**Kick-off: motor chassis for the corded, tracked pool cleaner**

Our pool robot needs a motor chassis: the driven base with pump motor, traction and floating cable. It goes into new robots and is sold complete as a spare. Plan for 50,000 a year.

**Carried over, so fixed**
- Tracks: 6 mm thick, tooth pitch 6.28 mm as they wrap the wheels, centre lines 246 mm apart. Axles are 261 mm apart; wheels have 88 mm rims and 40 teeth in front, 97 mm and 44 behind. Each track loads each axle with 100 N.
- Brush: turns on the front axle line; two 8 mm bores with 6 mm flats, 64 mm either side of centre.
- Canister: 30 N full, over a 170 x 30 mm inlet. It needs an open bay 90 mm long that no shaft or beam crosses.
- Impeller: vertical axis, 6 mm flatted bore, M3 screw; 0.15 N m at 2,800 rpm.
- Shell: three front fixings, 72 mm apart.
- Poolside box: 30 V DC, 100 W, 3.3 A; three-core cable, 11 mm thick, 14 m long.

**Targets**
- At most 320 mm wide and 200 mm high; 4.2 kg without cable.
- At least 0.15 m/s and 40 N of thrust on the pool floor; a quarter turn within 5 s, unaided.
- IP68 at 3 m, in chlorinated water; storage in the sun.
- Cord pull of 100 N (IEC 60335-1).
- 60 N upward on the front axle when it is set down on the pool's edge.
- Wheels and side drive serviced from outside with a screwdriver.
- Cost: 110 euros ex works, cable included.

**Our shop**
We are plastics moulders and assemblers. Our toolroom builds moulds with two slides at most. Assembly is by hand, with no gluing or welding line, so parts that can go in wrongly will.

# The design

**What the water, the tracks and 100 W demand**

The box gives 3.3 A for everything, and the cable drops about 2 V, so both motors are wound for 28 V. The impeller needs 0.15 × 293 = 44 W at the shaft; traction needs 40 N × 0.15 m/s = 6 W plus losses. The structural cases are 100 N at each wheel, 60 N under the front axle and 100 N on the cable.

**1. One traction motor, steered by reversing**

A gearmotor for each side is the obvious layout. Each is 89 mm long and needs 46.5 mm from its face to the wall for seal and gearbox. End to end that is 2 × 135.5 = 271 mm, plus 2 × 48 mm of track drive: 367 mm, against 320. Side by side they lengthen the case by at least 36 mm. A second motor also adds 440 g, a seal and a motor bridge. With 110 euros for the whole chassis, I use one.

It drives the far side directly and the near side through ratchets. Ahead, two sprung pawls drive an 18-tooth ratchet in the near front wheel, and the robot runs straight. Astern they click over, while a third pawl on the side wall holds a 24-tooth ratchet in the same wheel. The robot then swings about its near track, and the time astern sets the heading. The price is that it swings one way only.

**2. The cross shaft goes to the front**

The canister bay must stay open and the motors fill the rear, so the shaft that joins the sides lies on the front axle, where it also turns the brush. It is 8 mm stainless bar, 264 mm long. At motor stall it may carry 3 × 27/19 × 40/30 = 5.7 N m. Taking only a 6 mm circle within the flats, less the 4 mm tapped hole, gives about 167 MPa in shear. The bar must therefore be cold-drawn, with at least 350 MPa yield.

**3. Gears that share the track's teeth**

The track pitch is that of module 2, so each wheel's teeth serve both track and gears. One gear between the wheels would be 261 − 40 − 44 = 177 mm across and reach through the pool floor. Three gears of 30, 29 and 30 teeth fit, and both wheels turn the same way. Rims and tooth counts share one ratio, so the rims run at equal speed.

Driving the rear wheel straight from the gearmotor gives only 1.5 N m / 0.0484 m = 31 N. A gearbox in the far wall, with 19, 27 and 27 teeth of module 1.5, adds reduction and bridges the 74 mm to the first side gear.
- Speed: 72 rpm × 19/27 × 30/44 = 34.5 rpm, or 175 mm/s at the rim.
- Thrust: 1.5 N m × 7.54 rad/s / 0.175 m/s = 65 N before losses.

**4. One dry case for both motors and the card**

Separate cases would add seals and wet connectors. A 55 W, 52 mm pump motor stands upright in a turret, with the impeller directly on its shaft: 0.18 N m at 2,800 rpm. Its tip is at 179 mm, so a coupling and a second shaft would have only 15 mm left below the limit once the tracks are on. The 15 W, 36 mm gearmotor lies across the case behind it.

Case and base are PP-GF30, which hardly takes up water. The base closes on a 3 mm cord in a 2.3 mm rebate, a squeeze of 23%, with eleven screws. Both shafts use the same 8 × 16 × 7 lip seal. Each power pin has its own O-ring, so a flooded socket does not flood the case.

A brass sleeve sits on the gearmotor's pilot, holds the lip seal and takes the gearbox's spigot, so motor, seal and input shaft share one axis. It also leads heat to the water. The motor's tang enters a notched shaft, so the whole gearbox side pulls off.

**5. Walls that carry the wheels**

The side walls are 3 mm ABS with moulded 16 mm stubs. At the step where a front stub narrows, 100 N × 20 mm gives about 6 MPa. The wall itself would twist, so ribs on both faces tie the stubs to the gear bosses.

The inlet cuts most of the floor's width. The walls span it: 60 N × 107 mm = 6.4 N m, under 2 MPa even if the near wall, 3 × 86 mm there, carries it all. Two ABS strips, 27 × 87 × 11 mm, stand with their rims on the floor and carry the canister.

**6. A cable that pulls on nothing electrical**

A toothed bar clamps the cable in a ribbed cradle on the case. Behind it the thin lead goes slack round a peg to an M12 gland. A hook and a fork on the far wall guide the cable. The hook's hollow is formed through a window in the wall, which saves a slide.

**7. Sharing 3.3 A**

The card limits the gearmotor to 1.3 A and chops the pump so that both stay within 3.27 A. Running, they take 2.5 + 0.7 A; with the drive stalled, 1.95 + 1.3 A. The drive has first call, since a stuck robot cleans nothing.

**Making it at 50,000 a year**

This volume pays for moulds, and no mould needs more than two slides.
- ABS, moulded: floor frame, strips, end cover with the shell's three bosses, motor hood, both walls, gear plates. Walls are 2.5 to 3 mm.
- ASA, moulded: the pale outer plates, for the sun.
- PP, moulded: wheels and caps.
- Acetal, moulded: gears, wheel bushes, pawls and gearbox back plate, which run wet without grease. Mating teeth are drafted opposite ways, so they bear across the face.
- PP-GF30, moulded: case, base, cable clamp; also turret nut and socket hood, then tapped.
- PA6-GF30, moulded: motor carrier, which stays dry.
- Sintered stainless steel: dog and pawl carrier, flat profiles but for the carrier's two pips.
- Stainless 316: input shaft headed, output shaft cut from bar, both then cross-drilled; cross shaft sawn, turned and milled.
- Brass: two sleeves turned; power pins headed and tinned.
- Pawl springs coiled from 0.3 mm stainless wire; FR4 card etched and reflowed.

Bought: motors, lip seals, O-rings, flanged bushes, circlip, gland, terminals, plugs, cable, ties, dowel pins, washers and screws.

**Assembly and service**

1. Fit the power pins, pump sleeve and nut to the case, then the pump motor.
2. Screw gearmotor and drive sleeve to the carrier and pass the sleeve through the case wall. Fit its O-ring, circlip and lip seal from outside, then screw the carrier to case and pump motor.
3. Fit the card, plug in, close the base and test for leaks. The two motors' plugs differ, so they cannot be swapped.
4. Fit the outer terminal and socket hood. Set the block on the frame and fit the strips, near wall and end cover.
5. Guide the loaded gearbox side into the drive sleeve, screw it on, and only then tighten the block.
6. Lay in and clamp the cable; fit the hood.
7. Push the cross shaft through. From outside, fit the third pawl, then wheels, dog, drive pawls, gears, gear plates, caps and outer plates. Two pips keep an upside-down pawl carrier from letting its cap close.

**Check against the brief**

- Volume: the processes suit it; mould cavities and assembly time are to be worked out.
- Width 284 mm of 320, height 179 mm, or 185 on its tracks, of 200: met.
- Mass: 3.7 kg of 4.2 estimated, met; to be weighed.
- Supply: 3.27 A × 30 V = 98 W of 100, met only if shunts and comparator err by under 1%, which is to be worked out; the pump's start is to be tested.
- Speed: 0.175 m/s at the rims against 0.15, met.
- Thrust: 65 N at the rims, before losses in gears and tracks; to be tested.
- Quarter turn: 386 mm of track at 175 mm/s is 2.2 s plus pawl take-up; track slip to be tested. That meets the 5 s one way. The other way it must swing 270°, 6.6 s: missed if the brief means both ways, which is still to be asked; each side would then need its own motor.
- Impeller: 0.18 N m against 0.15, met when running. While the drive is stalled the pump is throttled to at most 0.18 × 1.95/2.5 = 0.14 N m: missed, so the drive's 1.3 A limit must come down.
- Open bay: about 99 mm against 90, crossed only by low ribs, the strips under the canister and the cable along the far wall: met.
- Interfaces: inlet 170 × 30 mm, 6 mm brush flats at 64 mm, track centres 246 mm, shell bosses 72 mm apart: met. The floor's bending under the canister's 30 N is to be worked out.
- Axle load of 100 N: 6 MPa in the stubs against ABS's yield of about 40, but creep and the unrounded step are to be worked out; estimated movement of 0.5 mm in front and 0.4 mm behind, to be tested; the gears' backlash must allow for it.
- IP68 at 3 m, chlorine and sun: to be tested, above all the acetal and the C360 brass in chlorine.
- Cord pull: to be tested.
- Front axle, 60 N: walls met on paper, 2 MPa against 40; the floor beside the inlet is the weak spot, to be tried on first samples.
- Service from outside: every screw of wheels and side gears is reached from there, but the pressed caps must be levered off before the gears come out; to be tested.
- Wrong assembly: undriven gears still go in upside down, which spoils the match of their drafts; a one-sided hub must stop it.
- Cost: not costed; to be done before release. One traction motor, shared teeth and repeated parts serve it.

Weak spots that stay open:
- A blocked pump must be switched off within 0.3 s to save its transistor; to be tested, with the box's voltage at pump start.
- End play at the drive pawls needs checking.
- The near axle screw has a right-hand thread and relies on its locking patch. Running astern tends to loosen it, so that end needs a left-hand thread.
- The hood's outer creases are sharp; it carries no drive, seal or cable load, but they need rounding.

design.py (build123d, millimetres) builds the pieces and their assembly, and ends with product, the parts list, where each made piece names the folder of its shop programs. Its other words: bodies: what moves as one, the first standing still; joins: how the copies of a body hold; joints: a tree, each at 0 in the pose drawn; couples: gears, screws, belts and cables; followers: pushed along until they touch; rolls: how it runs on the floor; springs: their two ends; cables: drawn only; order: each copy with the way it comes from, and how far; show: about six seconds of the product at work; along: threaded on before the wire is fixed; pushed: stays until it is moved on; part_of: the larger machine; in_place: wound, tied or threaded where it sits; carries: the load of its use; yearly: how many are made in a year; spec: the ratings, loads, sizes and flows of such a product; drives: what moves each axis; unit: two parts of one bought reducer or screw. Part 1 of 3:

FILE: design.py
"""Motor chassis of a corded, tracked pool cleaner, with its floating cable."""

import functools
import math

from build123d import *


WALL = 2.5
DRAFT = 1.0
SEAT_DRAFT, TOOTH_DRAFT, DRUM_DRAFT, SHUT_OFF = 0.55, 0.7, 0.8, 3
CORNER, THIN_CORNER, THICK_CORNER, RIB_ROOT = 1.2, 1, 1.5, 0.7  # inside corners of the mouldings: half the wall, and a quarter at ribs and bosses
PLAY = 0.2
NEAR, FAR = -1, 1
SIDES = (NEAR, FAR)

# Thread-forming screws
PILOT, CLEAR, BOSS = 2.8, 3.9, 7.0
SMALL_PILOT, SMALL_CLEAR, SMALL_BOSS = 2.3, 3.2, 6.2

# Gear trains
MODULE, BACKLASH, GEAR_FACE, GEAR_WEB = 2, 0.3, 10.5, 2.2
TOOTH_ROOT = 0.38  # radius at the teeth's roots, in modules, as in ISO 53
FRONT_TEETH, OUTER_TEETH, MIDDLE_TEETH, REAR_TEETH = 40, 30, 29, 44
BOX_MODULE, BOX_FACE, PINION_TEETH, BOX_TEETH = 1.5, 14, 19, 27
REDUCTION = 71
FRONT_R, REAR_R = 1.1 * FRONT_TEETH, 1.1 * REAR_TEETH
FRONT, REAR = (-130, FRONT_R), (131, REAR_R)
FRONT_DISH, REAR_DISH = 1.5, 2.5
FRONT_GEAR_RISE, REAR_GEAR_RISE = 5.5, 2  # the gears pass under the track's teeth
SHAFT, HUB, HUB_PROUD = 8, 13, 0.25
GATE_R, GATE_RELIEF, GATE_ROOM = 9, 22, 0.6  # a gear is gated on a lug beside its hub, and the vestige runs in a recess round the thrust face
HUB_LENGTH, BOX_HUB_LENGTH = GEAR_FACE + 2 * HUB_PROUD, BOX_FACE + 2 * HUB_PROUD
DRIVE_PIN, DRIVE_PIN_LENGTH, INPUT_PIN_LENGTH = 4, 28, 20  # ISO 2338
SHAFT_BUSH, SHAFT_BUSH_LENGTH, SHAFT_BUSH_FLANGE, SHAFT_BUSH_RIM = 10, 7.5, 15, 1  # ISO 3547, flanged
SHAFT_BUSH_SEAT = SHAFT_BUSH_LENGTH - SHAFT_BUSH_RIM + 0.3

# Steering: two ratchets in the near front wheel
PAWL_LENGTH, PAWL_BLADE, PAWL_HEEL, PAWL_HEIGHT, PAWL_HOOK, PAWL_LIFT = 14, 3.2, 7, 6.4, 20, 16
RATCHET_FLANK, RATCHET_WALL = 2.7, 2.7
DRIVE_RATCHET, HOLD_RATCHET = (30.3, 21.8, 18), (41.2, 32.6, 24)  # radius of the teeth's roots, radius of the pawls' heels, teeth
HOLD_PAWL_TURN, CARRIER_PIP_R = 75, 13.5
SPRING, SPRING_WIRE, SPRING_COILS, SPRING_FREE, SPRING_FITTED, SPRING_X = 4, 0.3, 8, 11, 8, 8

# Distances from the centre plane
BAY = 94
SIDE_OUT = BAY + 3
RIM_Y, TEETH_Y, CAP_Y, CAP_OUT = 102, 116, 130, 141
GEAR_SEAT_Y = 116.5
GEAR_Y = GEAR_SEAT_Y + 0.25
PLATE_Y = GEAR_SEAT_Y + HUB_LENGTH + 0.5
PLATE_OUT = PLATE_Y + 3
COVER_Y, COVER_OUT = 129, 142
STUB, BUSH, STUB_END, WHEEL_WEB_Y, AXLE_END = 16, 20, 121.7, 122, 132
STUB_FOOT, STUB_CORE, STUB_SEAT, STUB_RIBS, BUSH_PLAY = 18.6, 10.8, 103, (21, 27), 0.35
GEAR_PIN_LENGTH, IDLER_PIN_LENGTH, PIN_SEAT = 24, 32, SHAFT + 0.25  # ISO 2338, pushed in by hand between two blind seats
GEAR_PIN_Y = PLATE_OUT - GEAR_PIN_LENGTH
BOX_Y = BAY - SHAFT_BUSH_RIM - BOX_HUB_LENGTH - 0.5
BOX_GEAR_Y = BOX_Y + 0.25
BACK_Y = BOX_Y - WALL
HOLD_PAWL_Y = TEETH_Y - WALL - PAWL_HEIGHT - 0.5

# Floor frame
FLOOR_Z = 12
FLOOR_TOP = FLOOR_Z + WALL
FRAME_TOP, FRAME_FRONT, FRAME_REAR, BUMPER_X, BUMPER_BOW = 44, -72, 176, 190, 9
SLOT_X, SLOT_WIDTH, SLOT_LENGTH = -38, 30, 170
FLOOR_SCREWS = [(x, 16.2) for x in (-62, 44, 120)]
STRIP_X, STRIP_Y, STRIP_SIZE, STRIP_SCREW_Y, STRIP_DRAINS = 2.5, 49.5, (27, 87, 11), 37, [(4, -24), (4, 24)]
STRIP_EYE, STRIP_EYE_Y, STRIP_PANEL, STRIP_PANEL_Y = 18, -19, 12, 14  # the keyhole-shaped panel in its top

# End cover and motor hood
NOSE_X, NOSE_BOW = -171, 14
COVER_TOP = [(-176, 90), (-157, 103), (-126, 109.5), (-112, 109.5)]
COVER_BACK = [(-110.5, 103), (-84, 90), (-72.1, 42)]
COVER_RIM = [(NOSE_X, 90), (NOSE_X + NOSE_BOW, 96)]
SHELL_BOSSES, SHELL_BOSS_FOOT, SHELL_BOSS_TOP = [(-97, y) for y in (-72, 0, 72)], 88, 104
COVER_SCREW, COVER_PEG = (-135, 103), (-92, 85)
GROOVE_PITCH = 39
HOOD_FRONT, HOOD_FRONT_Z, HOOD_CREST, HOOD_TOP, HOOD_REAR, HOOD_BOW = 39, 92, 125, 97.5, 182.5, 5
HOOD_RIM = FRAME_TOP
LEDGE_X, LEDGE_R, LEDGE_DEPTH = 42, 215, 1  # the rebate along the hood's front edge
SHOULDER = [(20, 89), (68, 108), (106, 108), (152, 86)]
SHOULDER_X, SHOULDER_SIZE = 86, (55, 39)
SHOULDER_FLANK = [(84, -10), (97, 3), (114, 10)]  # height, and how far the flank stands inside the oval
COLLAR, COLLAR_TOP = 77, 109.5
HOOD_SCREWS = [(64, 100), (113, 98.5)]  # above the wheels and plates, so that the hood comes off by itself
PEG, PEG_SLOT = 4, 1
WALL_SCREWS = [*FLOOR_SCREWS, COVER_SCREW, *HOOD_SCREWS]

# Side walls and plates
SIDE_TOP = 96
POSTS = [(-31, 78), (31, 78), (-33, 17), (29, 16)]
PLATE_HOLES = [(-62, 41), (60, 41)]
PLATE_ENDS, PLATE_TOPS, PLATE_FOOT, PLATE_BOTTOM, WHEEL_GAP = (-106, 105), (87.5, 94), 97, 3, 1.5
PLATE_SEAT_Y = 136.5
BEAM_Y, BEAM_FRONT, BEAM_REAR, FRONT_BEAMS, REAR_BEAMS = 81, -146, 160, [(27, -74), (37, -74), (51, -80), (62, -82)], (39, 51, 58)  # ribs that carry the stubs: height and end

# Motor block: below the turret
PUMP = (86, 0)
CASE_X, CASE_Y, CASE_CORNER, CASE_WALL = (51, 153), (-76, 59), 10, 3
CASE_Z, CASE_TOP, FLANGE, SCREW_OFFSET = 26, 71, 15.5, 11
CASE_CORD, CASE_REBATE = 3, (4, 2.3)
TURRET, TURRET_SHOULDER, STEP, TURRET_TOP = 59, 131, 48, 146
SLEEVE, SLEEVE_FLANGE, SLEEVE_Z, SLEEVE_HEIGHT, SLEEVE_FOOT, SLEEVE_PITCH, SLEEVE_FLATS = 25, 34, 137, 24, 6, 1.5, 31
SEAL, SEAL_WIDTH, MOTOR_PILOT = 16, 7, 22
NUT_FLATS, NUT_FLANGE, NUT_HEIGHT = 31, 40, 12
PUMP_MOTOR, PUMP_LENGTH, PUMP_TIP = 52, 75, 179
CARRIER_Z, CARRIER_WALL = 52, 3
PUMP_Z = CARRIER_Z + CARRIER_WALL
PUMP_SCREWS = [(0, -17), (0, 17)]
CARRIER_SCREWS = [(62, -38), (62, 38), (100, -38), (100, 45)]
GEARMOTOR, GEARMOTOR_LENGTH, GEARMOTOR_Y, GEARMOTOR_PCD = 36, 89, 47.5, 28
NOSE, NOSE_FLANGE, NOSE_END, SPIGOT, SPIGOT_Y, DRIVE_SEAL_Y = 20, 5, 74, 16.5, 67, 56.5  # the drive sleeve, and the back plate's spigot in it
NOSE_RIM, NOSE_PILOT, NOSE_CLEAR = GEARMOTOR - 1, MOTOR_PILOT + 0.04, 3.4
MOTOR_PLATE_Y = GEARMOTOR_Y + NOSE_FLANGE
SEAL_BOSS, SEAL_BOSS_END, CORD, CORD_GAP, CORD_ROOM = 29, 66, 2, 1.55, 2.8
CLIP_Y, CLIP_GROOVE, CLIP_WIDTH = SEAL_BOSS_END + 0.2, 19, 1.3  # DIN 471, 20 x 1.2
LAND, RAMP_Y = 21, CLIP_Y - 0.4  # the O-ring sits on a land wider than the nose, so that it passes the circlip's groove untouched
RAMP, RAMP_BLEND, BOSS_RAMP = 20, 2, 0.4  # its lead-ins, ISO 3601-2: angle, radius at the sleeve's crest, rise in the boss
TANG, TANG_END, INPUT_HEAD, INPUT_JOURNAL = 4, 72, 12, 8
INPUT_Y, INPUT_END, OUTPUT_Y, OUTPUT_END = 65.5, 104, 69.5, PLATE_Y - 0.5
IDLER_PIN_END = OUTPUT_Y + WALL + IDLER_PIN_LENGTH
BOARD_AT, BOARD_SIZE, BOARD_CORNER, BOARD_TOP, BOARD_THICKNESS = (83, 0), (54, 90), 2, 44, 1.6
BOARD_HOLES = [(x, y) for x in (-22, 22) for y in (-26, 26)]
HEADER_Y, HEADER_ROW, HEADER_PITCH, HEADER_HOLE = 39, 35, 3.96, 1.7  # JST VH
HEADER_HEIGHT, HEADER_POST, PLUG_LENGTH = 8.5, 1.14, 13.5
XH_PITCH, XH_HOLE, XH_POST, XH_SHROUD, XH_MOUTH, XH_PLUG = 2.5, 1, 0.64, (7.4, 7, 6.1), 9.2, (5.7, 7.5, 4.1)  # JST XH, so that the two motors' plugs cannot be swapped
XH_DEPTH = 5.2
XH_FLOOR = HEADER_ROW - HEADER_Y + XH_MOUTH - XH_DEPTH
HEADERS = {"J1": (0, 3, HEADER_PITCH, HEADER_HOLE), "J2": (-17, 2, HEADER_PITCH, HEADER_HOLE), "J3": (17, 2, XH_PITCH, XH_HOLE)}  # place along the card's edge, ways, pitch, hole
SOCKET, SOCKET_SIZE, SOCKET_SCREW_X, PIN_PITCH, POWER_PIN = (126, -64), (28, 16), 22, 6, 2.5
SOCKET_KEY_X, SOCKET_FLOOR, SOCKET_EAR, TERMINAL_SIZE, TERMINAL_HEIGHT, TERMINAL_PORT = 3, 5, 3.5, (21, 8), 14, 11
PIN_COLLAR, PIN_CORD, PIN_SEAL_SEAT = 4.6, 1, (4, 1.5)
SOCKET_HOOD_HEIGHT, GLAND, GLAND_PITCH, GLAND_Z, GLAND_Y, GLAND_BOSS = 21.5, 12, 1.5, 12, 22, 17
GLAND_WASHER, GLAND_GAP = 1.25, 1  # as bought, and squeezed

# Cable
CABLE, LEAD, CORE = 11, 5, 1.6
CABLE_Y, CABLE_Z, HOOK_X, TIE_X, TIE_WIDTH = 73, 82.5, -14, 27, 4
CLAMP, CLAMP_Z, CLAMP_SPAN, CLAMP_PITCH, CLAMP_BITE, CLAMP_BAR = (105, 44), 80, 21, 6, 1.3, 3
CLAMP_SEAT = CLAMP_Z + CABLE / 2 - 0.5
CLAMP_SCREWS = [(CLAMP[0], CLAMP[1] + way * CLAMP_SPAN / 2) for way in (-1, 1)]
LEAD_PEG, LEAD_PEG_AT, LEAD_PEG_TOP = 25, (134, 28.5), 90.5


def slope(degrees=DRAFT):
    return math.tan(math.radians(degrees))


def polar(radius, degrees, centre=(0, 0)):
    return centre[0] + radius * math.cos(math.radians(degrees)), centre[1] + radius * math.sin(math.radians(degrees))


def bearing(a, b):
    return math.degrees(math.atan2(b[1] - a[1], b[0] - a[0]))


def between(a, ra, b, rb, way):
    """Centre of the gear that meshes with those at a and b; way 1 lies above their line, -1 below."""
    span = math.dist(a, b)
    return polar(ra, bearing(a, b) + way * math.degrees(math.acos((ra * ra + span * span - rb * rb) / (2 * ra * span))), a)


def meshed(centre, teeth, angle, other, other_teeth):
    """Angle at which the other gear stands in mesh."""
    line = bearing(centre, other)
    return line + 180 + (180 - (angle - line) * teeth) % 360 / other_teeth


# Gear centres, and the angles at which the gears stand in mesh
FRONT_GEAR = polar(MODULE * (FRONT_TEETH + OUTER_TEETH) / 2, FRONT_GEAR_RISE, FRONT)
REAR_GEAR = polar(MODULE * (REAR_TEETH + OUTER_TEETH) / 2, 180 - REAR_GEAR_RISE, REAR)
MIDDLE_SPAN = MODULE * (OUTER_TEETH + MIDDLE_TEETH) / 2
MIDDLE_GEAR = between(FRONT_GEAR, MIDDLE_SPAN, REAR_GEAR, MIDDLE_SPAN, -1)
IDLER = between(REAR_GEAR, BOX_MODULE * BOX_TEETH, REAR, BOX_MODULE * (BOX_TEETH + PINION_TEETH) / 2, 1)
GEAR_CENTRES = [FRONT_GEAR, MIDDLE_GEAR, REAR_GEAR]
BOX_ROOM = BOX_MODULE * (BOX_TEETH + 2) / 2 + 1.5
BOX_SCREWS = [polar(BOX_ROOM + 4, a, c) for c, angles in ((REAR_GEAR, (135, 225)), (REAR, (45, -25))) for a in angles]
BOX_PEGS = [polar(BOX_ROOM + 4, 90, REAR_GEAR), polar(BOX_ROOM + 4, 270, REAR)]

DOG_ANGLE, LUG_ANGLE, DOG_R, DOG_HUB, SHAFT_FLAT = 36, 27, 21, 18, 3
BRUSH_FLAT, BRUSH_FLAT_Y = 14, 64
FRONT_TURN = 90
FRONT_GEAR_TURN = meshed(FRONT, FRONT_TEETH, FRONT_TURN, FRONT_GEAR, OUTER_TEETH)
MIDDLE_TURN = meshed(FRONT_GEAR, OUTER_TEETH, FRONT_GEAR_TURN, MIDDLE_GEAR, MIDDLE_TEETH)
OUTPUT_TURN = meshed(MIDDLE_GEAR, MIDDLE_TEETH, MIDDLE_TURN, REAR_GEAR, OUTER_TEETH)
REAR_TURN = meshed(REAR_GEAR, OUTER_TEETH, OUTPUT_TURN, REAR, REAR_TEETH)
IDLER_TURN = meshed(REAR_GEAR, BOX_TEETH, OUTPUT_TURN, IDLER, BOX_TEETH)
INPUT_TURN = meshed(IDLER, BOX_TEETH, IDLER_TURN, REAR, PINION_TEETH)

# Places in the motor block
CASE_CENTRE = (sum(CASE_X) / 2, sum(CASE_Y) / 2)
CASE_LEFT, CASE_RIGHT = CASE_X[0] - SCREW_OFFSET, CASE_X[1] + SCREW_OFFSET
CASE_NEAR, CASE_FAR = CASE_Y[0] - SCREW_OFFSET, CASE_Y[1] + SCREW_OFFSET
CASE_SCREWS = [(x, y) for x in (CASE_LEFT, CASE_RIGHT) for y in (-66, -10, 49)] + [(x, CASE_NEAR) for x in (61, 102, 143)] + [(x, CASE_FAR) for x in (61, 108)]
BLOCK_SCREWS = [(x, y) for x in (CASE_LEFT, CASE_RIGHT) for y in (-38, 20)]
BASE_Z = CASE_Z - CASE_WALL
SOCKET_SCREWS = [(SOCKET[0] + way * SOCKET_SCREW_X, SOCKET[1]) for way in (-1, 1)]
SOCKET_PINS = [(SOCKET[0] + k * PIN_PITCH, SOCKET[1]) for k in (-1, 0, 1)]
CEILING = CASE_TOP - CASE_WALL
GEARMOTOR_SCREWS = [polar(GEARMOTOR_PCD / 2, 45 + 90 * k, REAR) for k in range(4)]
STANDOFFS = [(BOARD_AT[0] + x, BOARD_AT[1] + y) for x, y in BOARD_HOLES]
CARRIER_X = (56, 111.5)
MOTOR_PLATE = 16  # half height of the gearmotor's plate
SEAL_DEPTH, PILOT_DEPTH, SLEEVE_BORE, SLEEVE_THREAD_START = SEAL_WIDTH + 2, 5.5, 12, SLEEVE_FOOT + 2.5
PIN_FOOT = -SOCKET_FLOOR - 6
PIN_PROFILE = [(0, PIN_FOOT), (POWER_PIN / 2 - 0.3, PIN_FOOT), (POWER_PIN / 2, PIN_FOOT + 0.4), (POWER_PIN / 2, 0), (PIN_COLLAR / 2, 0), (PIN_COLLAR / 2, 1), (POWER_PIN / 2, 1), (POWER_PIN / 2, 6.6), (POWER_PIN / 2 - 0.3, 7), (0, 7)]
PUMP_TOP = SLEEVE_Z + PILOT_DEPTH - 0.5 - PUMP_Z
PUMP_BEARINGS = (2, PUMP_TOP - 7.5)
DRIVE_RING_FLOOR = SEAL_BOSS_END - BOSS_RAMP / slope(RAMP) - CORD_ROOM

# Shafts and dogs
DOG_Y, DOG_HEIGHT = WHEEL_WEB_Y + 0.3, 6.6
AXLE_TAP, AXLE_CHAMFER = 10, 0.4
OUTPUT_LENGTH = OUTPUT_END - OUTPUT_Y
OUTPUT_HOLES = [y + (hub - GEAR_WEB) / 2 - DRIVE_PIN / 2 - 0.1 - OUTPUT_Y for y, hub in ((BOX_GEAR_Y, BOX_HUB_LENGTH), (GEAR_Y, HUB_LENGTH))]
OUTPUT_PROFILE = [(0, 0), (SHAFT / 2 - 0.5, 0), (SHAFT / 2, 0.5), (SHAFT / 2, OUTPUT_LENGTH - 0.5), (SHAFT / 2 - 0.5, OUTPUT_LENGTH), (0, OUTPUT_LENGTH)]
INPUT_HOLE = OUTPUT_HOLES[0] + OUTPUT_Y - INPUT_Y
OUTPUT_BORES = (DRIVE_PIN, DRIVE_PIN + 0.1)  # H7 for the pressed pin; the outer one, shut in by its gear, comes out for service
INPUT_PROFILE = [(0, 0), (INPUT_HEAD / 2 - 0.5, 0), (INPUT_HEAD / 2, 0.5), (INPUT_HEAD / 2, BOX_Y - INPUT_Y - 0.3), (SHAFT / 2, BOX_Y - INPUT_Y - 0.3), (SHAFT / 2, INPUT_END - INPUT_Y - 0.5), (SHAFT / 2 - 0.5, INPUT_END - INPUT_Y), (0, INPUT_END - INPUT_Y)]
NOTCH, NOTCH_DEPTH = TANG + 0.4, TANG_END - INPUT_Y + 0.8

STANDING = (Align.CENTER, Align.CENTER, Align.MIN)


# ---------------------------------------------------------------- features


def outline(corners, plane=Plane.XY):
    """A closed outline through corners (u, v) or (u, v, radius)."""
    with BuildSketch() as sketch:
        Polygon(*[c[:2] for c in corners], align=None)
        for u, v, radius in (c for c in corners if len(c) > 2 and c[2] > 0):
            fillet(sketch.vertices().sort_by_distance((u, v, 0))[0], radius)
    return plane * sketch.sketch


def across(corners, y0, y1):
    """The side view (x, z) run from y0 to y1."""
    with BuildPart() as part:
        extrude(outline(corners, Plane.XZ.offset(-y0)), y1 - y0, dir=(0, 1, 0))
    return part.part


def turned(corners):
    """The half section (r, z) turned about z."""
    with BuildPart() as part:
        revolve(outline(corners, Plane.XZ), Axis.Z)
    return part.part


def post(places, d, z0, z1, draft=SEAT_DRAFT, mode=Mode.ADD):
    """Round bosses or cored holes, d across at z0 and tapering toward z1."""
    height = abs(z1 - z0)
    with Locations(*[Location((x, y, z0), (0 if z1 > z0 else 180, 0, 0)) for x, y in places]):
        if draft:
            Cone(d / 2, d / 2 - height * slope(draft), height, align=STANDING, mode=mode)
        else:
            Cylinder(d / 2, height, align=STANDING, mode=mode)


def hole(places, d, z0, z1, draft=0.0):
    post(places, d, z0, z1, draft, Mode.SUBTRACT)


def cored(places, d, z0, z1):
    """Holes with the least draft, d across at z0."""
    hole(places, d, z0, z1, SEAT_DRAFT)


def lead_in(places, d, z, way, size=0.5):
    """Chamfers the mouths, at z, of holes that run that way (1 or -1)."""
    with Locations(*[Location((x, y, z), (0 if way > 0 else 180, 0, 0)) for x, y in places]):
        Cone(d / 2 + size, d / 2 - 0.1, size + 0.1, align=STANDING, mode=Mode.SUBTRACT)


def pad(sketch, z0, z1, draft=DRAFT, mode=Mode.ADD):
    """The sketch drawn from z0 to z1, tapering toward z1."""
    for face in sketch.faces():
        prism = Solid.extrude(Pos(0, 0, z0) * face, (0, 0, z1 - z0))
        if draft:
            flanks = [f for f in prism.faces() if abs(f.normal_at().Z) < 0.5]
            prism = prism.draft(flanks, Plane((0, 0, z0), z_dir=(0, 0, z1 - z0)), draft)
        add(prism, mode=mode)


def rib(a, b, z0, z1, root=1.6, draft=0.6):
    """A straight rib from a to b."""
    ends = [polar(root / 2, bearing(a, b) + turn, p) for p, turn in ((a, 90), (a, -90), (b, -90), (b, 90))]
    pad(outline(ends), z0, z1, draft)


def floors(z):
    return faces().filter_by(Plane.XY).filter_by_position(Axis.Z, z - 0.1, z + 0.1)


def end_corners(above):
    """The edges in which a cover's skin meets its end walls, on the inside and above that height."""
    return [e for e in edges() if e.center().Z > above and all(abs(abs((e @ t).Y) - BAY + WALL) < 0.4 for t in (0, 0.5, 1))]


def round_root(z, radius=CORNER):
    """Rounds the corner in which the last feature meets the face at z."""
    fillet([e for e in edges(Select.LAST) if all(abs((e @ t).Z - z) < 0.001 for t in (0, 0.5, 1))], radius)


def box_outline(centre, width, length, radius=0.0):
    x, y = centre
    return outline([(x + i * width / 2, y + j * length / 2, radius) for i, j in ((-1, -1), (1, -1), (1, 1), (-1, 1))])


def oval(centre, length, width, turn=0.0):
    with BuildSketch() as sketch:
        with Locations(centre):
            SlotOverall(length, width, rotation=turn)
    return sketch.sketch


def sector(r0, r1, a0, a1, centre=(0, 0)):
    with BuildSketch() as sketch:
        with BuildLine():
            inner, outer = (ThreePointArc(*[polar(r, a, centre) for a in (a0, (a0 + a1) / 2, a1)]) for r in (r0, r1))
            Line(inner @ 0, outer @ 0)
            Line(inner @ 1, outer @ 1)
        make_face()
    return sketch.sketch


def toothed(module, teeth, thinner=0.0):
    """Involute teeth of 20 degrees with rounded roots, the first on +x."""
    pitch = module * teeth / 2
    base, tip, root = pitch * math.cos(math.radians(20)), pitch + module - thinner, pitch - 1.25 * module - thinner
    involute = lambda r: math.sqrt((r / base) ** 2 - 1) - math.acos(base / r)
    half = lambda r: math.degrees((math.pi * module / 2 - BACKLASH / 2 - 2 * thinner) / (2 * pitch) + involute(pitch) - involute(max(r, base)))
    step = 360 / teeth
    down, up = ([polar(r, a + way * half(r)) for r in (root, pitch, tip)] for a, way in ((0, 1), (step, -1)))
    with BuildLine() as gap:
        Line(polar(tip, -half(tip)), down[2])
        ThreePointArc(*down[::-1])
        Line(down[0], up[0])
        ThreePointArc(*up)
        fillet(gap.vertices().sort_by_distance((0, 0, 0))[:2], TOOTH_ROOT * module)
    return Face(Wire([edge.rotate(Axis.Z, k * step) for k in range(teeth) for edge in gap.edges()]))


def facing(side, centre, out, turn=0.0):
    """Place on an axis across the robot: at centre (x, z), out from the centre plane, z pointing outward."""
    return Plane((centre[0], side * out, centre[1]), (polar(1, turn)[0], 0, polar(1, turn)[1]), (0, side, 0)).location


def end_holes(centres):
    """Pilot holes in both ends, for the screws through the side walls."""
    with Locations(*[facing(side, c, BAY) for side in SIDES for c in centres]):
        cored([(0, 0)], PILOT, 0, -11.5)


def end_pegs(centre):
    with Locations(*[facing(side, centre, BAY) for side in SIDES]):
        post([(0, 0)], PEG, 0, 3, 2)


def groove(a, b, c, y, width=3.6):
    """A V groove that runs in at a, is deepest at b and runs out at c (x, z)."""
    arc = Edge.make_three_point_arc(*[(p[0], 0, p[1]) for p in (a, b, c)])
    centre, r = (arc.arc_center.X, arc.arc_center.Z), arc.radius
    way = 1 if centre[1] < b[1] else -1
    start, end = sorted(bearing(centre, p) for p in (a, c))
    start, end = start - math.degrees(2 / r), end + math.degrees(2 / r)
    plane = Plane((centre[0], y, centre[1]), (polar(1, start)[0], 0, polar(1, start)[1]), (-polar(1, start)[1], 0, polar(1, start)[0]))
    with BuildPart() as part:
        revolve(outline([(r, -0.3), (r + 2.4 * way, -width), (r + 2.4 * way, width), (r, 0.3)], plane), Axis((centre[0], y, centre[1]), (0, -1, 0)), end - start)
    return part.part


def bowed(tip, bow, back, inset=0.0):
    """Plan with one bowed edge: at x = tip in the middle, and bow less at the side walls."""
    way = math.copysign(1, tip - back)
    radius = (BAY**2 + bow**2) / (2 * bow)
    with BuildSketch() as sketch:
        with Locations((tip - way * radius, 0)):
            Circle(radius - inset)
        add(box_outline(((tip + back) / 2 + way * 5, 0), abs(tip - back) + 10, 2 * BAY + 20), mode=Mode.INTERSECT)
    return sketch.sketch


def trim_to_bay():
    Box(500, 2 * BAY, 500, mode=Mode.INTERSECT)


# ---------------------------------------------------------------- frame and covers


def frame_section(inset, more=0):
    """The tray's side view, its ends leaning out by 2 degrees; more: how far it runs on above the rim."""
    front, rear, top = FRAME_FRONT + inset, FRAME_REAR - inset, FRAME_TOP + more
    lean, beyond = (FRAME_TOP - FLOOR_Z) * slope(2), more * slope(2)
    return [(front - beyond, top), (front + lean, FLOOR_Z + inset, 4 - inset), (rear - lean, FLOOR_Z + inset, 7 - inset), (rear + beyond, top)]


def make_floor_frame():
    with BuildPart() as part:
        add(across(frame_section(0), -BAY, BAY))
        pad(bowed(BUMPER_X, BUMPER_BOW, FRAME_REAR - 2), FRAME_TOP - WALL, FRAME_TOP, 0)
        trim_to_bay()
        add(across(frame_section(WALL, 1), -BAY - 1, BAY + 1), mode=Mode.SUBTRACT)
        fillet(part.edges().filter_by(Axis.Y).sort_by_distance((FRAME_REAR, 0, FRAME_TOP - WALL - 1))[0], CORNER)
        # inlet with its rim, and the drain notch beside it
        pad(box_outline((SLOT_X, 0), SLOT_WIDTH + 4.4, SLOT_LENGTH + 4.4, 4), FLOOR_TOP, FLOOR_TOP + 4)
        round_root(FLOOR_TOP, THIN_CORNER)
        pad(box_outline((SLOT_X, 0), SLOT_WIDTH + 0.3, SLOT_LENGTH + 0.3, 2), FLOOR_TOP + 4, FLOOR_Z, mode=Mode.SUBTRACT)
        pad(box_outline((SLOT_X - SLOT_WIDTH / 2 - 3, -9), 9, 3.4), FLOOR_TOP + 4, FLOOR_Z, mode=Mode.SUBTRACT)
        # ribs across the bay
        rib((32, -BAY + 1), (32, BAY - 1), FLOOR_TOP, BASE_Z + 1, 1.8)
        round_root(FLOOR_TOP, RIB_ROOT)
        rib((-14, -BAY + 1), (-14, BAY - 1), FLOOR_TOP, FLOOR_TOP + 4)
        round_root(FLOOR_TOP, RIB_ROOT)
        # blocks for the side walls' screws
        for x, z in FLOOR_SCREWS:
            for side in SIDES:
                pad(box_outline((x, side * (BAY - 6.5)), 7.6, 15), FLOOR_TOP, z + 3.8, 3)
        trim_to_bay()
        fillet([e for e in part.edges().filter_by(Plane.XY) if abs(e.center().Z - FLOOR_TOP) < 0.001 and abs(e.center().Y) < BAY - 1 and any(abs(e.center().X - x) < 4 for x, _ in FLOOR_SCREWS)], THIN_CORNER)
        end_holes(FLOOR_SCREWS)
        # bosses for the motor block and the strips
        strip_screws = [(STRIP_X, side * STRIP_Y + way * STRIP_SCREW_Y) for side in SIDES for way in (-1, 1)]
        post(BLOCK_SCREWS + strip_screws, BOSS + 0.2, FLOOR_TOP, BASE_Z)
        round_root(FLOOR_TOP, RIB_ROOT)
        cored(BLOCK_SCREWS + strip_screws, PILOT, BASE_Z, FLOOR_Z)
        # drains
        hole([(STRIP_X + x, side * STRIP_Y + y) for side in SIDES for x, y in STRIP_DRAINS], 6, FLOOR_Z, FLOOR_TOP)
        hole([(STRIP_X + 7, 0)], 5, FLOOR_Z, FLOOR_TOP)
        hole([(x, y) for x in (75, 130) for y in (-45, 30)], 10, FLOOR_Z, FLOOR_TOP)
    return part.part


def make_centre_strip():
    width, length, height = STRIP_SIZE
    with BuildPart() as part:
        pad(box_outline((0, 0), width, length, 2.5), 0, height)
        fillet(part.edges().group_by(Axis.Z)[-1], 1)
        pad(box_outline((0, 0), width - 4, length - 4, THIN_CORNER + 0.3), 0, height - WALL, mode=Mode.SUBTRACT)
        round_root(height - WALL, THIN_CORNER)
        pad(box_outline((0, (STRIP_EYE_Y + STRIP_PANEL_Y) / 2), STRIP_PANEL, STRIP_PANEL_Y - STRIP_EYE_Y, 1.5), height, height - 0.3, 0, Mode.SUBTRACT)
        hole([(0, STRIP_EYE_Y)], STRIP_EYE, height, height - 0.6)
        hole([(0, -STRIP_SCREW_Y), (0, STRIP_SCREW_Y)], CLEAR, height, 0)
        hole(STRIP_DRAINS, 3.5, height, 0)
    return part.part


def cover_rim_z(x):
    (x0, z0), (x1, z1) = COVER_RIM
    return z0 + (x - x0) * (z1 - z0) / (x1 - x0)


def cover_underside():
    """All that lies below the end cover's rim."""
    knee = COVER_RIM[1][0] + 6
    return across([(-260, cover_rim_z(-176)), (-176, cover_rim_z(-176)), (knee, cover_rim_z(knee)), (-125, 96), (-100, 76), (-86, COVER_BACK[-1][1]), (20, COVER_BACK[-1][1]), (20, -40), (-260, -40)], -200, 200)


def cover_body(inset):
    """The end cover as a solid, inset from its skin; it runs on below the rim and past the side walls."""
    nose, brow, crown, step = COVER_TOP
    foot, knee, hem = COVER_BACK
    edge = max(3 - inset, THICK_CORNER)
    with BuildSketch(Plane.XZ.offset(-BAY - 5)) as section:
        add(outline([(nose[0] - 8, 20), (nose[0] - 8, nose[1] - 2), (*brow, 60), (*crown, 60), (*step, inset + edge), (*foot, 0.6), (*knee, 26), hem, (hem[0] + 2, 20)]))
        if inset:
            offset(amount=-inset)
    with BuildPart() as part:
        extrude(section.sketch, 2 * BAY + 10)
        plan = Pos(0, 0, 20) * bowed(NOSE_X - 2.5, NOSE_BOW, -40, inset)
        extrude(plan, 100, dir=(0, 0, 1), taper=2, mode=Mode.INTERSECT)
        fillet([e for e in part.edges() if e.geom_type != GeomType.LINE and e.bounding_box().min.Z > 85 and e.center().X < brow[0] and e.bounding_box().size.Y > 10], edge)
    return part.part


def make_end_cover():
    with BuildPart() as inside:
        for side in SIDES:
            pad(box_outline((COVER_SCREW[0], side * (BAY - 6.5)), 7.4, 15), 109, COVER_SCREW[1] - 3.8, 2)
        post(SHELL_BOSSES, 8.6, SHELL_BOSS_TOP, SHELL_BOSS_FOOT)
        for y in (-GROOVE_PITCH * 1.5, -GROOVE_PITCH / 2, GROOVE_PITCH / 2, GROOVE_PITCH * 1.5):
            rib((-175, y), (-108, y), 110, 98)
    with BuildPart() as room:
        add(cover_body(WALL))
        for side in SIDES:
            pad(box_outline((-115, side * (BAY + 2)), 130, 9.4), 110, 70, 0.6, Mode.SUBTRACT)  # end walls
        fillet(end_corners(71), CORNER)
        add(inside.part, mode=Mode.SUBTRACT)
    with BuildPart() as part:
        add(cover_body(0))
        post(SHELL_BOSSES, 10, 90, SHELL_BOSS_TOP, 2)
        trim_to_bay()
        add(cover_underside(), mode=Mode.SUBTRACT)
        add(room.part, mode=Mode.SUBTRACT)
        hole(SHELL_BOSSES, 4.2, SHELL_BOSS_TOP, SHELL_BOSS_FOOT, 0.6)
        for k in range(-2, 3):
            add(groove((-155, 103.5), (-140, 105.6), (-125, 109.7), k * GROOVE_PITCH, 3), mode=Mode.SUBTRACT)
        end_holes([COVER_SCREW])
        end_pegs(COVER_PEG)
    return part.part


def deck_z(x):
    return HOOD_TOP - (HOOD_TOP - HOOD_FRONT_Z) * (HOOD_CREST - x) / (REAR[0] - HOOD_FRONT)


def hood_section(y, inset, front):
    rear = HOOD_REAR - HOOD_BOW * (y / BAY) ** 2 - inset
    top, low, rise = HOOD_TOP - inset, 30, deck_z(1) - deck_z(0)
    with BuildSketch(Plane.XZ.offset(-y)) as section:
        with BuildLine():
            nose, crest, heel = (front, deck_z(front) - inset), (HOOD_CREST, top), (rear, REAR[1])
            ahead, down = 0.6 * (rear - HOOD_CREST), 0.55 * (top - REAR[1])
            Line(nose, crest)
            Bezier(crest, (HOOD_CREST + ahead, top + ahead * rise), (rear - down * slope(2), REAR[1] + down), heel)
            Polyline(heel, (rear + (REAR[1] - low) * slope(2), low), (front, low), nose)
        make_face()
    return section.sketch


def hood_rebate(inset):
    with BuildPart() as part:
        add(across([(-10, deck_z(-10) - inset - LEDGE_DEPTH), (80, deck_z(80) - inset - LEDGE_DEPTH), (80, 120), (-10, 120)], -BAY - 10, BAY + 10))
        hole([(LEDGE_X + LEDGE_R, 0)], 2 * (LEDGE_R - inset), 70, 130)
    return part.part


def hood_shoulder(inset):
    """A half-oval hump beside the side wall, with a flat roof that slopes away fore and aft."""
    a, b = SHOULDER_SIZE
    (x0, z0), (x1, z1), (x2, z2), (x3, z3) = SHOULDER
    roof = [(x0, 70), (x0, z0 - inset), (x1, z1 - inset, 30 - inset), (x2, z2 - inset, 30 - inset), (x3, z3 - inset), (x3, 70)]
    with BuildPart() as part:
        for z, less in SHOULDER_FLANK:
            with BuildSketch(Plane.XY.offset(z - 0.55 * inset)):
                with Locations((SHOULDER_X, BAY)):
                    Ellipse(a - less - 0.85 * inset, b - less - 0.85 * inset)
        loft()
        add(across(roof, -2 * BAY, 2 * BAY), mode=Mode.INTERSECT)
        fillet([e for e in part.edges() if e.geom_type != GeomType.LINE and e.bounding_box().min.Z > 84.5 - 0.55 * inset and e.bounding_box().size.Y > 5], 5 - inset)
        Box(500, 2 * BAY + 8, 500, mode=Mode.INTERSECT)
    return part.part


@functools.cache
def hood_body(inset, front):
    """The motor hood as a solid, inset from its skin; it runs on below the rim and past the side walls."""
    with BuildPart() as part:
        loft([hood_section(y, inset, front) for y in (-BAY - 5, 0, BAY + 5)])
        add(hood_rebate(inset), mode=Mode.SUBTRACT)
        add(hood_shoulder(inset))
        add(hood_shoulder(inset).mirror(Plane.XZ))
        r = COLLAR / 2 - inset
        with Locations((*PUMP, 0)):
            add(turned([(0, 85), (r + 9, 85), (r + 9, 92 - inset), (r + 2, 95.5 - inset, 4 + inset), (r, COLLAR_TOP - inset, 3 - inset), (0, COLLAR_TOP - inset)]))
    return part.part


def make_motor_hood():
    with BuildPart() as inside:
        for side in SIDES:
            for x, z in HOOD_SCREWS:
                pad(box_outline((x, side * (BAY - 6.5)), 7.6, 15), z + 8, z - 3.8, 2)
    with BuildPart() as room:
        add(hood_body(WALL, 20))
        for side in SIDES:
            pad(box_outline((116, side * (BAY + 2)), 116, 9.4), 110, 86, 0.6, Mode.SUBTRACT)  # end walls
        fillet([e for e in end_corners(87) if e.center().X > SHOULDER[1][0]], CORNER)
        add(inside.part, mode=Mode.SUBTRACT)
    with BuildPart() as part:
        add(hood_body(0, 22))
        with Locations((HOOD_FRONT, 0, HOOD_RIM)):
            Box(200, 2 * BAY, 100, align=(Align.MIN, Align.CENTER, Align.MIN), mode=Mode.INTERSECT)
        add(room.part, mode=Mode.SUBTRACT)
        hole([PUMP], TURRET + 3, COLLAR_TOP + 1, COLLAR_TOP - WALL - 1)
        for k in range(-2, 3):
            back = HOOD_BOW * (k * GROOVE_PITCH / BAY) ** 2
            add(groove((146 - 0.4 * back, 95.4), (168.2 - 0.8 * back, 81.5), (180.6 - back, 62), k * GROOVE_PITCH), mode=Mode.SUBTRACT)
        end_holes(HOOD_SCREWS)
    return part.part


# ---------------------------------------------------------------- side drives
# These pieces are drawn as the near ones are seen from outside: x along the robot, y up, z out from the centre plane.


PAWL_TIP = (PAWL_LENGTH, -PAWL_BLADE / 2)
SPRING_SEAT = PAWL_BLADE / 2 + SPRING_FITTED


def pawl_place(ratchet, turn=0.0):
    """A pawl inside that ratchet, its heel at the angle turn and its tip in a tooth's root. It points the way the wheel turns when the robot runs ahead."""
    root, heel, _ = ratchet
    pivot = polar(heel, turn)
    tip = between((0, 0), root, pivot, math.hypot(*PAWL_TIP), 1)
    return Location((*pivot, 0), (0, 0, bearing(pivot, tip) - bearing((0, 0), PAWL_TIP)))


def ratchet_plan(ratchet, turn=0.0):
    """The room inside a ring of saw teeth. Their flanks are hooked, so that the load draws the pawl in."""
    place, teeth = pawl_place(ratchet, turn), ratchet[2]
    root = (PAWL_TIP[0] + 0.1, PAWL_TIP[1])
    tooth = [(place * Pos(*p)).position for p in (root, polar(RATCHET_FLANK, 90 + PAWL_HOOK, root))]
    return outline([tuple(p.rotate(Axis.Z, 360 * k / teeth))[:2] for k in range(teeth) for p in tooth])


def pawl_room():
    """The mouth of a pawl's socket: its jaws stop the blade just past either end of its swing."""
    half = PAWL_BLADE / 2 + 0.1
    return outline([(0, -half), (PAWL_LENGTH + 4, -half - 0.6), polar(PAWL_LENGTH + 4, PAWL_LIFT, (0, half)), (0, half)])


def spring_pocket():
    """It opens toward the pawl's heel, the way that the spring leans as the pawl lifts."""
    half = SPRING / 2 + 0.3
    return outline([(SPRING_X - half - 1.2, PAWL_BLADE / 2), (SPRING_X + half, PAWL_BLADE / 2), (SPRING_X + half, SPRING_SEAT), (SPRING_X - half, SPRING_SEAT)])


def spring_block():
    return box_outline((SPRING_X - 0.2, SPRING_SEAT - 0.5), SPRING + 4.8, 5, 0.6)


def hook_core():
    """The steel that forms the cable hook's hollow side; it passes through a window in the gearbox wall, and its top and sides lean where they shut on the other half"""
    tip, low, high, half = CABLE_Y - CABLE / 2 - 3, CABLE_Z - CABLE / 2 - 1, CABLE_Z + CABLE / 2 + 1, 2.1
    with BuildPart() as part:
        for y in (tip, SIDE_OUT):
            lean, fall = (y - tip) * slope(SHUT_OFF), (y - tip) * slope()
            with BuildSketch(Plane.XY.offset(y)):
                with Locations((HOOK_X, low - fall)):
                    Rectangle(2 * (half + lean), high - low + lean + fall, align=(Align.CENTER, Align.MIN))
        loft(ruled=True)
    return part.part


def cable_arms():
    """On the gearbox wall: a hook in which the cable lies, and a fork that holds it down and stops its tie."""
    seat, tip, fork = CABLE_Z - CABLE / 2 - 1.2, CABLE_Y - CABLE / 2 - 3, TIE_X - TIE_WIDTH / 2 - 1.8
    with BuildPart() as part:
        rib((HOOK_X - 5, seat), (HOOK_X + 5, seat), BAY, tip, 2.4)
        rib((HOOK_X, seat - 11), (HOOK_X, seat), BAY, tip, 2.4)
        add(hook_core(), mode=Mode.SUBTRACT)
        pad(box_outline((HOOK_X, CABLE_Z - 0.9), 3, CABLE + 1), tip, CABLE_Y - 3.5)
        rib((fork, CABLE_Z - 10), (fork, CABLE_Z + 10), BAY, CABLE_Y - 0.5, 2.4)
        rib((fork, CABLE_Z), (TIE_X + 5, CABLE_Z), BAY, CABLE_Y + CABLE / 2 + 2, 2.4)
        with Locations((0, CABLE_Z, CABLE_Y)):
            Cylinder(CABLE / 2 + 0.05, 4 * TIE_X, rotation=(0, 90, 0), mode=Mode.SUBTRACT)
    return part.part


HOLD_PAWL = Pos(*FRONT) * pawl_place(HOLD_RATCHET, HOLD_PAWL_TURN)
HOLD_PAWL_AT = tuple(HOLD_PAWL.position)[:2]


def pawl_post():
    """Socket of the holding pawl and pocket of its spring, drawn about the pawl's heel.."""
    floor, top = HOLD_PAWL_Y - 0.1, HOLD_PAWL_Y + PAWL_HEIGHT
    with BuildPart() as part:
        post([(0, 0)], PAWL_HEEL + 4.2, SIDE_OUT, top)
        pad(spring_block(), SIDE_OUT, top, SEAT_DRAFT)
        pad(spring_pocket(), top, SIDE_OUT, SEAT_DRAFT, Mode.SUBTRACT)
        rib((SPRING_X, SPRING_SEAT), (SPRING_X, PAWL_BLADE / 2 + 4), SIDE_OUT, HOLD_PAWL_Y + (PAWL_HEIGHT - SPRING) / 2 - 0.2, 1.8)
        hole([(0, 0)], PAWL_HEEL + 0.35, top, floor, SEAT_DRAFT)
        pad(pawl_room(), top, floor, SEAT_DRAFT, Mode.SUBTRACT)
    return part.part


def side_outline():
    tail = REAR_R + 1.6
    with BuildSketch() as sketch:
        add(outline([(-159, 103, 2), (-158, 96, 2), (-142, 91, 6), (-142, 72, 10), (-156, 54, 15), (-153, 26, 15), (-120, 10, 20), (REAR[0], 10), (REAR[0], REAR[1] + tail - 0.5), (126, 99.5, 20),
                     (107, 108.5, 15), (68, 108.5, 15), (46, SIDE_TOP, 25), (-55, SIDE_TOP, 80), (-108, 110.5, 30), (-130, 110.5, 60)]))
        with Locations(REAR):
            Circle(tail)
        add(box_outline((REAR[0], 0), 200, 20), mode=Mode.SUBTRACT)
    return sketch.sketch


def box_plan(reach):
    """Outline at that distance round the gearbox's three shafts."""
    with BuildSketch() as sketch:
        add(outline([REAR_GEAR, REAR, IDLER]))
        offset(amount=reach)
    return sketch.sketch


def pinned_gears(side):
    return GEAR_CENTRES if side == NEAR else GEAR_CENTRES[:2]


def wall_bushes(side):
    """Centre, and the face on which the flange lies, of each shaft bush that goes in from outside."""
    return [(FRONT, STUB_END - SHAFT_BUSH_RIM)] + [(REAR_GEAR, GEAR_SEAT_Y - SHAFT_BUSH_RIM)] * (side == FAR)

def side_wall(side):
    with BuildPart() as part:
        pad(side_outline(), BAY, SIDE_OUT, 0)
        # wheel stubs and the guards round them
        post([FRONT, REAR], STUB_FOOT, SIDE_OUT, STUB_SEAT)
        post([FRONT], STUB, STUB_SEAT, STUB_END - SHAFT_BUSH_RIM)
        post([REAR], STUB, STUB_SEAT, STUB_END)
        for centre, reach in zip((FRONT, REAR), STUB_RIBS):
            for turn in (45, 90, 135):
                rib(polar(reach, turn, centre), polar(-reach, turn, centre), SIDE_OUT, STUB_SEAT - 0.5, 2)
        post([REAR], SHAFT + 0.1, STUB_END, AXLE_END)
        pad(sector(REAR_R - 1, REAR_R + 1.1, -45, 200, REAR), SIDE_OUT, RIM_Y - 1, 2)
        pad(sector(FRONT_R - 2, FRONT_R + 0.1, -40, 100, FRONT), SIDE_OUT, RIM_Y - 1, 2)
        # ribs on both faces carry the track's pull from the stubs to the gear bosses
        for z, end in FRONT_BEAMS:
            rib((BEAM_FRONT, z), (end, z), BAY, BEAM_Y, 2.2)
            rib((BEAM_FRONT, z), (FRONT_GEAR[0], z), SIDE_OUT, RIM_Y - 0.8, 2.1)
            rib((FRONT[0] + math.sqrt((FRONT_R + 1.5) ** 2 - (z - FRONT[1]) ** 2), z), (FRONT_GEAR[0], z), SIDE_OUT, GEAR_SEAT_Y - 4, 2.2)
        low, high = FRONT_BEAMS[0][0], FRONT_BEAMS[-1][0]
        rib((FRONT_GEAR[0], low - 1.5), (FRONT_GEAR[0], FRONT_GEAR[1]), SIDE_OUT, GEAR_SEAT_Y - 3, 2.1)
        for way in (-1, 1):
            rib((FRONT[0] + way * 8, low), (FRONT[0] + way * 8, high), BAY, BEAM_Y + 0.5, 2.2)
        for z in REAR_BEAMS:
            rib((REAR_GEAR[0], z), (BEAM_REAR, z), SIDE_OUT, RIM_Y - 0.8, 2.1)
            rib((REAR_GEAR[0], z), (REAR[0] - math.sqrt((REAR_R + 1.5) ** 2 - (z - REAR[1]) ** 2), z), SIDE_OUT, GEAR_SEAT_Y - 4, 2.2)
        if side == NEAR:
            for z in REAR_BEAMS[::2]:
                rib((REAR_GEAR[0] - 16, z), (BEAM_REAR, z), BAY, BEAM_Y, 2.2)
            rib((REAR_GEAR[0] + 8, REAR_BEAMS[1]), (REAR[0] - 8, REAR_BEAMS[1]), BAY, BEAM_Y + 1, 2.2)
            for way in (-1, 1):
                rib((REAR[0] + way * 8, REAR_BEAMS[0]), (REAR[0] + way * 8, REAR_BEAMS[-1]), BAY, BEAM_Y + 0.5, 2.2)
            add(HOLD_PAWL * pawl_post())
            hole([HOLD_PAWL_AT], PAWL_HEEL - 0.4, BAY, HOLD_PAWL_Y - WALL, 1)
        # gear bosses with their fins
        post(pinned_gears(side), HUB + 0.6, SIDE_OUT, GEAR_SEAT_Y)
        for centre in GEAR_CENTRES:
            for turn in (0, 90):
                rib(polar(19, turn, centre), polar(-19, turn, centre), SIDE_OUT, GEAR_SEAT_Y - 1.5, 2)
        # posts for the gear plate, the upper two with wings
        post(POSTS, 9.2, SIDE_OUT, PLATE_Y, 0.8)
        for x, z in POSTS[:2]:
            loft([Pos(0, 0, y) * box_outline((x, z - 1), span, thick) for y, span, thick in ((SIDE_OUT, 26, 2), (GEAR_SEAT_Y - 1, 18, 1.5))])
        # ledges on which the top shell catches
        rib((-127, 103), (-100, 103), SIDE_OUT, SIDE_OUT + 7, 2.4)
        rib((71, 105), (106, 105), SIDE_OUT, SIDE_OUT + 6, 2.4)
        if side == FAR:
            # gearbox
            slotted_peg, round_peg = BOX_PEGS
            with BuildPart(mode=Mode.PRIVATE) as rim:
                pad(box_plan(BOX_ROOM + 2.4), BAY, BOX_Y, SEAT_DRAFT)
                post([*BOX_SCREWS, round_peg], BOSS + 0.2, BAY, BOX_Y)
                pad(oval(slotted_peg, BOSS + 0.2 + PEG_SLOT, BOSS + 0.2, bearing(*BOX_PEGS)), BAY, BOX_Y, SEAT_DRAFT)
                pad(box_plan(BOX_ROOM + 0.2), BOX_Y, BAY, SEAT_DRAFT, Mode.SUBTRACT)
            add(rim.part)
            round_root(BAY)
            cored(BOX_SCREWS, PILOT, BOX_Y, BAY)
            # the peg by the input shaft places the back plate; the other only clocks it, in a slot that points at the first
            cored([round_peg], PEG + 0.1, BOX_Y, BAY)
            pad(oval(slotted_peg, PEG + 0.1 + PEG_SLOT, PEG + 0.1, bearing(*BOX_PEGS)), BOX_Y, BAY, SEAT_DRAFT, Mode.SUBTRACT)
            post([IDLER, REAR_GEAR], SHAFT_BUSH_FLANGE, BAY, BAY - SHAFT_BUSH_RIM)
            post([REAR_GEAR], STUB + 0.4, SIDE_OUT, GEAR_SEAT_Y - SHAFT_BUSH_RIM)
            post([IDLER], HUB + 0.2, SIDE_OUT, IDLER_PIN_END + WALL)
            cored([IDLER], PIN_SEAT, BAY - SHAFT_BUSH_RIM, IDLER_PIN_END)
            lead_in([IDLER], PIN_SEAT, BAY - SHAFT_BUSH_RIM, 1)
            hole([REAR], SHAFT_BUSH, BAY, BAY + SHAFT_BUSH_SEAT)
            lead_in([REAR], SHAFT_BUSH, BAY, 1)
            add(hook_core(), mode=Mode.SUBTRACT)
            add(cable_arms())
            fillet([e for e in edges(Select.LAST).filter_by(Plane.XY) if abs(e.center().Z - BAY) < 0.001 and (e.center().X > 0 or e.center().Y < CABLE_Z - CABLE / 2 - 2)], THIN_CORNER)
        # seats of the bushes, with no draft, and of the pins
        for centre, end in wall_bushes(side):
            hole([centre], SHAFT_BUSH, end, end - SHAFT_BUSH_SEAT)
            lead_in([centre], SHAFT_BUSH, end, -1)
            cored([centre], STUB_CORE, BAY - SHAFT_BUSH_RIM, end - SHAFT_BUSH_SEAT)
        cored(pinned_gears(side), PIN_SEAT, GEAR_SEAT_Y, GEAR_PIN_Y)
        lead_in(pinned_gears(side), PIN_SEAT, GEAR_SEAT_Y, -1)
        hole(pinned_gears(side), SHAFT + 0.6, BAY, GEAR_PIN_Y - 2, 1)
        cored([REAR], STUB_CORE if side == NEAR else SHAFT_BUSH - 0.2, BAY, STUB_END - WALL)
        cored([REAR], PILOT, AXLE_END, STUB_END - WALL)
        hole(POSTS, 4.6, BAY, PLATE_Y - 11.5, 0.6)
        cored(POSTS, PILOT, PLATE_Y, PLATE_Y - 11.5)
        hole(WALL_SCREWS, CLEAR, BAY, SIDE_OUT)
        hole([COVER_PEG], PEG + PLAY, BAY, SIDE_OUT)
        if side == FAR:
            mirror(about=Plane.XY, mode=Mode.REPLACE)
    return part.part


def make_side_wall():
    return side_wall(NEAR)


def make_gearbox_wall():
    return side_wall(FAR)


def plate_outline(inset, ends=0.0):
    """The waisted outline between the wheels."""
    (x0, x1), (z0, z1), back = PLATE_ENDS, PLATE_TOPS, inset + ends
    with BuildSketch() as sketch:
        add(outline([(x0 + back, z0 - inset), (x0 + back, FRONT[1]), (back - PLATE_FOOT, FRONT[1] - 5), (back - PLATE_FOOT, PLATE_BOTTOM + inset), (PLATE_FOOT - back, PLATE_BOTTOM + inset), (PLATE_FOOT - back, REAR[1] - 5), (x1 - back, REAR[1]), (x1 - back, z1 - inset)]))
        for centre, radius in ((FRONT, FRONT_R), (REAR, REAR_R)):
            with Locations(centre):
                Circle(radius + WHEEL_GAP + inset, mode=Mode.SUBTRACT)
    return sketch.sketch


def thrust_faces(places, z, way):
    """A shallow recess round each thrust face at z, for the vestige of the gear's gate"""
    hole(places, GATE_RELIEF, z, z + way * GATE_ROOM, 30)
    post(places, HUB + 1, z + way * GATE_ROOM, z, 30)


def gear_plate(side):
    with BuildPart() as part:
        pad(plate_outline(WALL, 3), PLATE_Y, PLATE_OUT, 0)
        post(PLATE_HOLES, SMALL_BOSS + 0.2, PLATE_OUT, PLATE_SEAT_Y)
        for z in (27, 68):
            rib((-72, z), (70, z), PLATE_OUT, PLATE_OUT + 3.5)
        thrust_faces(GEAR_CENTRES, PLATE_Y, 1)
        # blind seats, so that the gear pins cannot work out
        post(GEAR_CENTRES, HUB, PLATE_OUT, PLATE_OUT + 2.8)
        cored(GEAR_CENTRES, SHAFT + PLAY, PLATE_Y, PLATE_OUT + 0.6)
        lead_in(GEAR_CENTRES, SHAFT + PLAY, PLATE_Y, 1)
        hole(POSTS, CLEAR, PLATE_Y, PLATE_OUT)
        cored(PLATE_HOLES, SMALL_PILOT, PLATE_SEAT_Y, PLATE_Y)
        if side == FAR:
            mirror(about=Plane.XY, mode=Mode.REPLACE)
    return part.part


def make_near_gear_plate():
    return gear_plate(NEAR)


def make_far_gear_plate():
    return gear_plate(FAR)


def outer_plate_body(inset):
    """The outer plate as a solid, inset from its skin: crowned, and bevelled round the wheels."""
    crown = 2400
    with BuildPart() as part:
        pad(plate_outline(0.8 * inset), COVER_Y, COVER_OUT + 1)
        with Locations((0, 50, COVER_OUT - crown)):
            Cylinder(crown - inset, 120, rotation=(90, 0, -90), mode=Mode.INTERSECT)
        fillet([e for e in part.edges() if e.center().Z > COVER_OUT - 5 and e.center().Y > 80 and e.length > 100], max(3 - inset, THIN_CORNER))
        if inset:
            fillet([e for e in part.edges() if e.center().Z > COVER_OUT - 5 and e.center().Y < 10 and e.length > 100], THIN_CORNER)
        for centre, radius in ((FRONT, FRONT_R), (REAR, REAR_R)):
            with Locations((*centre, COVER_OUT - 7.5 - inset)):
                Cone(radius + WHEEL_GAP - 2, radius + WHEEL_GAP + 21, 10, align=STANDING, mode=Mode.SUBTRACT)
    return part.part


def outer_plate(side):
    with BuildPart() as part:
        add(outer_plate_body(0))
        add(outer_plate_body(WALL), mode=Mode.SUBTRACT)
        fillet([e for e in edges(Select.LAST).filter_by(GeomType.CIRCLE) if e.center().Z > COVER_Y + 1 and e.length > 50], THIN_CORNER)
        post(PLATE_HOLES, 10.4, COVER_OUT - 2.5, PLATE_SEAT_Y, 2)
        fillet([e for e in edges(Select.LAST).filter_by(GeomType.BSPLINE) if e.length < 40], RIB_ROOT)
        hole(PLATE_HOLES, 6.4, COVER_OUT, PLATE_SEAT_Y + 1.5, 2)
        hole(PLATE_HOLES, SMALL_CLEAR, PLATE_SEAT_Y, COVER_OUT)
        with BuildSketch(Plane.XY.offset(COVER_OUT + 21)):
            with BuildLine():
                arc = ThreePointArc((-70, 17 + 21.2), (0, 17 + 22), (70, 17 + 21.2))
                Polyline(arc @ 1, (70, 17), (-70, 17), arc @ 0)
            make_face()
        revolve(axis=Axis((0, 17, COVER_OUT + 21), (1, 0, 0)), mode=Mode.SUBTRACT)
        if side == FAR:
            mirror(about=Plane.XY, mode=Mode.REPLACE)
    return part.part


def make_near_outer_plate():
    return outer_plate(NEAR)


def make_far_outer_plate():
    return outer_plate(FAR)


def make_back_plate():
    """Bears the input and the output shaft. Pegs place it on the gearbox, and its spigot places the gearbox in the drive sleeve.."""
    r = SPIGOT / 2 - 0.05
    with BuildPart() as part:
        with BuildSketch(Plane.XY.offset(BACK_Y)):
            add(box_plan(BOX_ROOM + 2.3))
            with Locations(*BOX_SCREWS, *BOX_PEGS):
                Circle(BOSS / 2 + 0.5)
        extrude(amount=WALL)
        post([REAR_GEAR, IDLER], HUB, BACK_Y, OUTPUT_Y)
        round_root(BACK_Y)
        with Locations((*REAR, 0)):
            add(turned([(0, SPIGOT_Y), (r - 0.8, SPIGOT_Y), (r, SPIGOT_Y + 1.4), (r, BACK_Y), (0, BACK_Y)]))
        round_root(BACK_Y)
        post(BOX_PEGS, PEG, BOX_Y, BOX_Y + 3, 2)
        thrust_faces([IDLER], BOX_Y, -1)
        hole([REAR_GEAR], SHAFT + PLAY, BOX_Y, OUTPUT_Y)
        cored([IDLER], SHAFT + PLAY, BOX_Y, OUTPUT_Y + 2)  # blind, so that the pin cannot work out
        hole([REAR], INPUT_HEAD + PLAY, SPIGOT_Y, BOX_Y)
        hole([REAR], INPUT_HEAD + 0.6, SPIGOT_Y, BOX_Y - INPUT_JOURNAL, 1)
        lead_in([REAR_GEAR, IDLER], SHAFT + PLAY, BOX_Y, -1)
        lead_in([REAR], INPUT_HEAD + PLAY, BOX_Y, -1)
        hole(BOX_SCREWS, CLEAR, BACK_Y, BOX_Y)
        mirror(about=Plane.XY, mode=Mode.REPLACE)
    return part.part
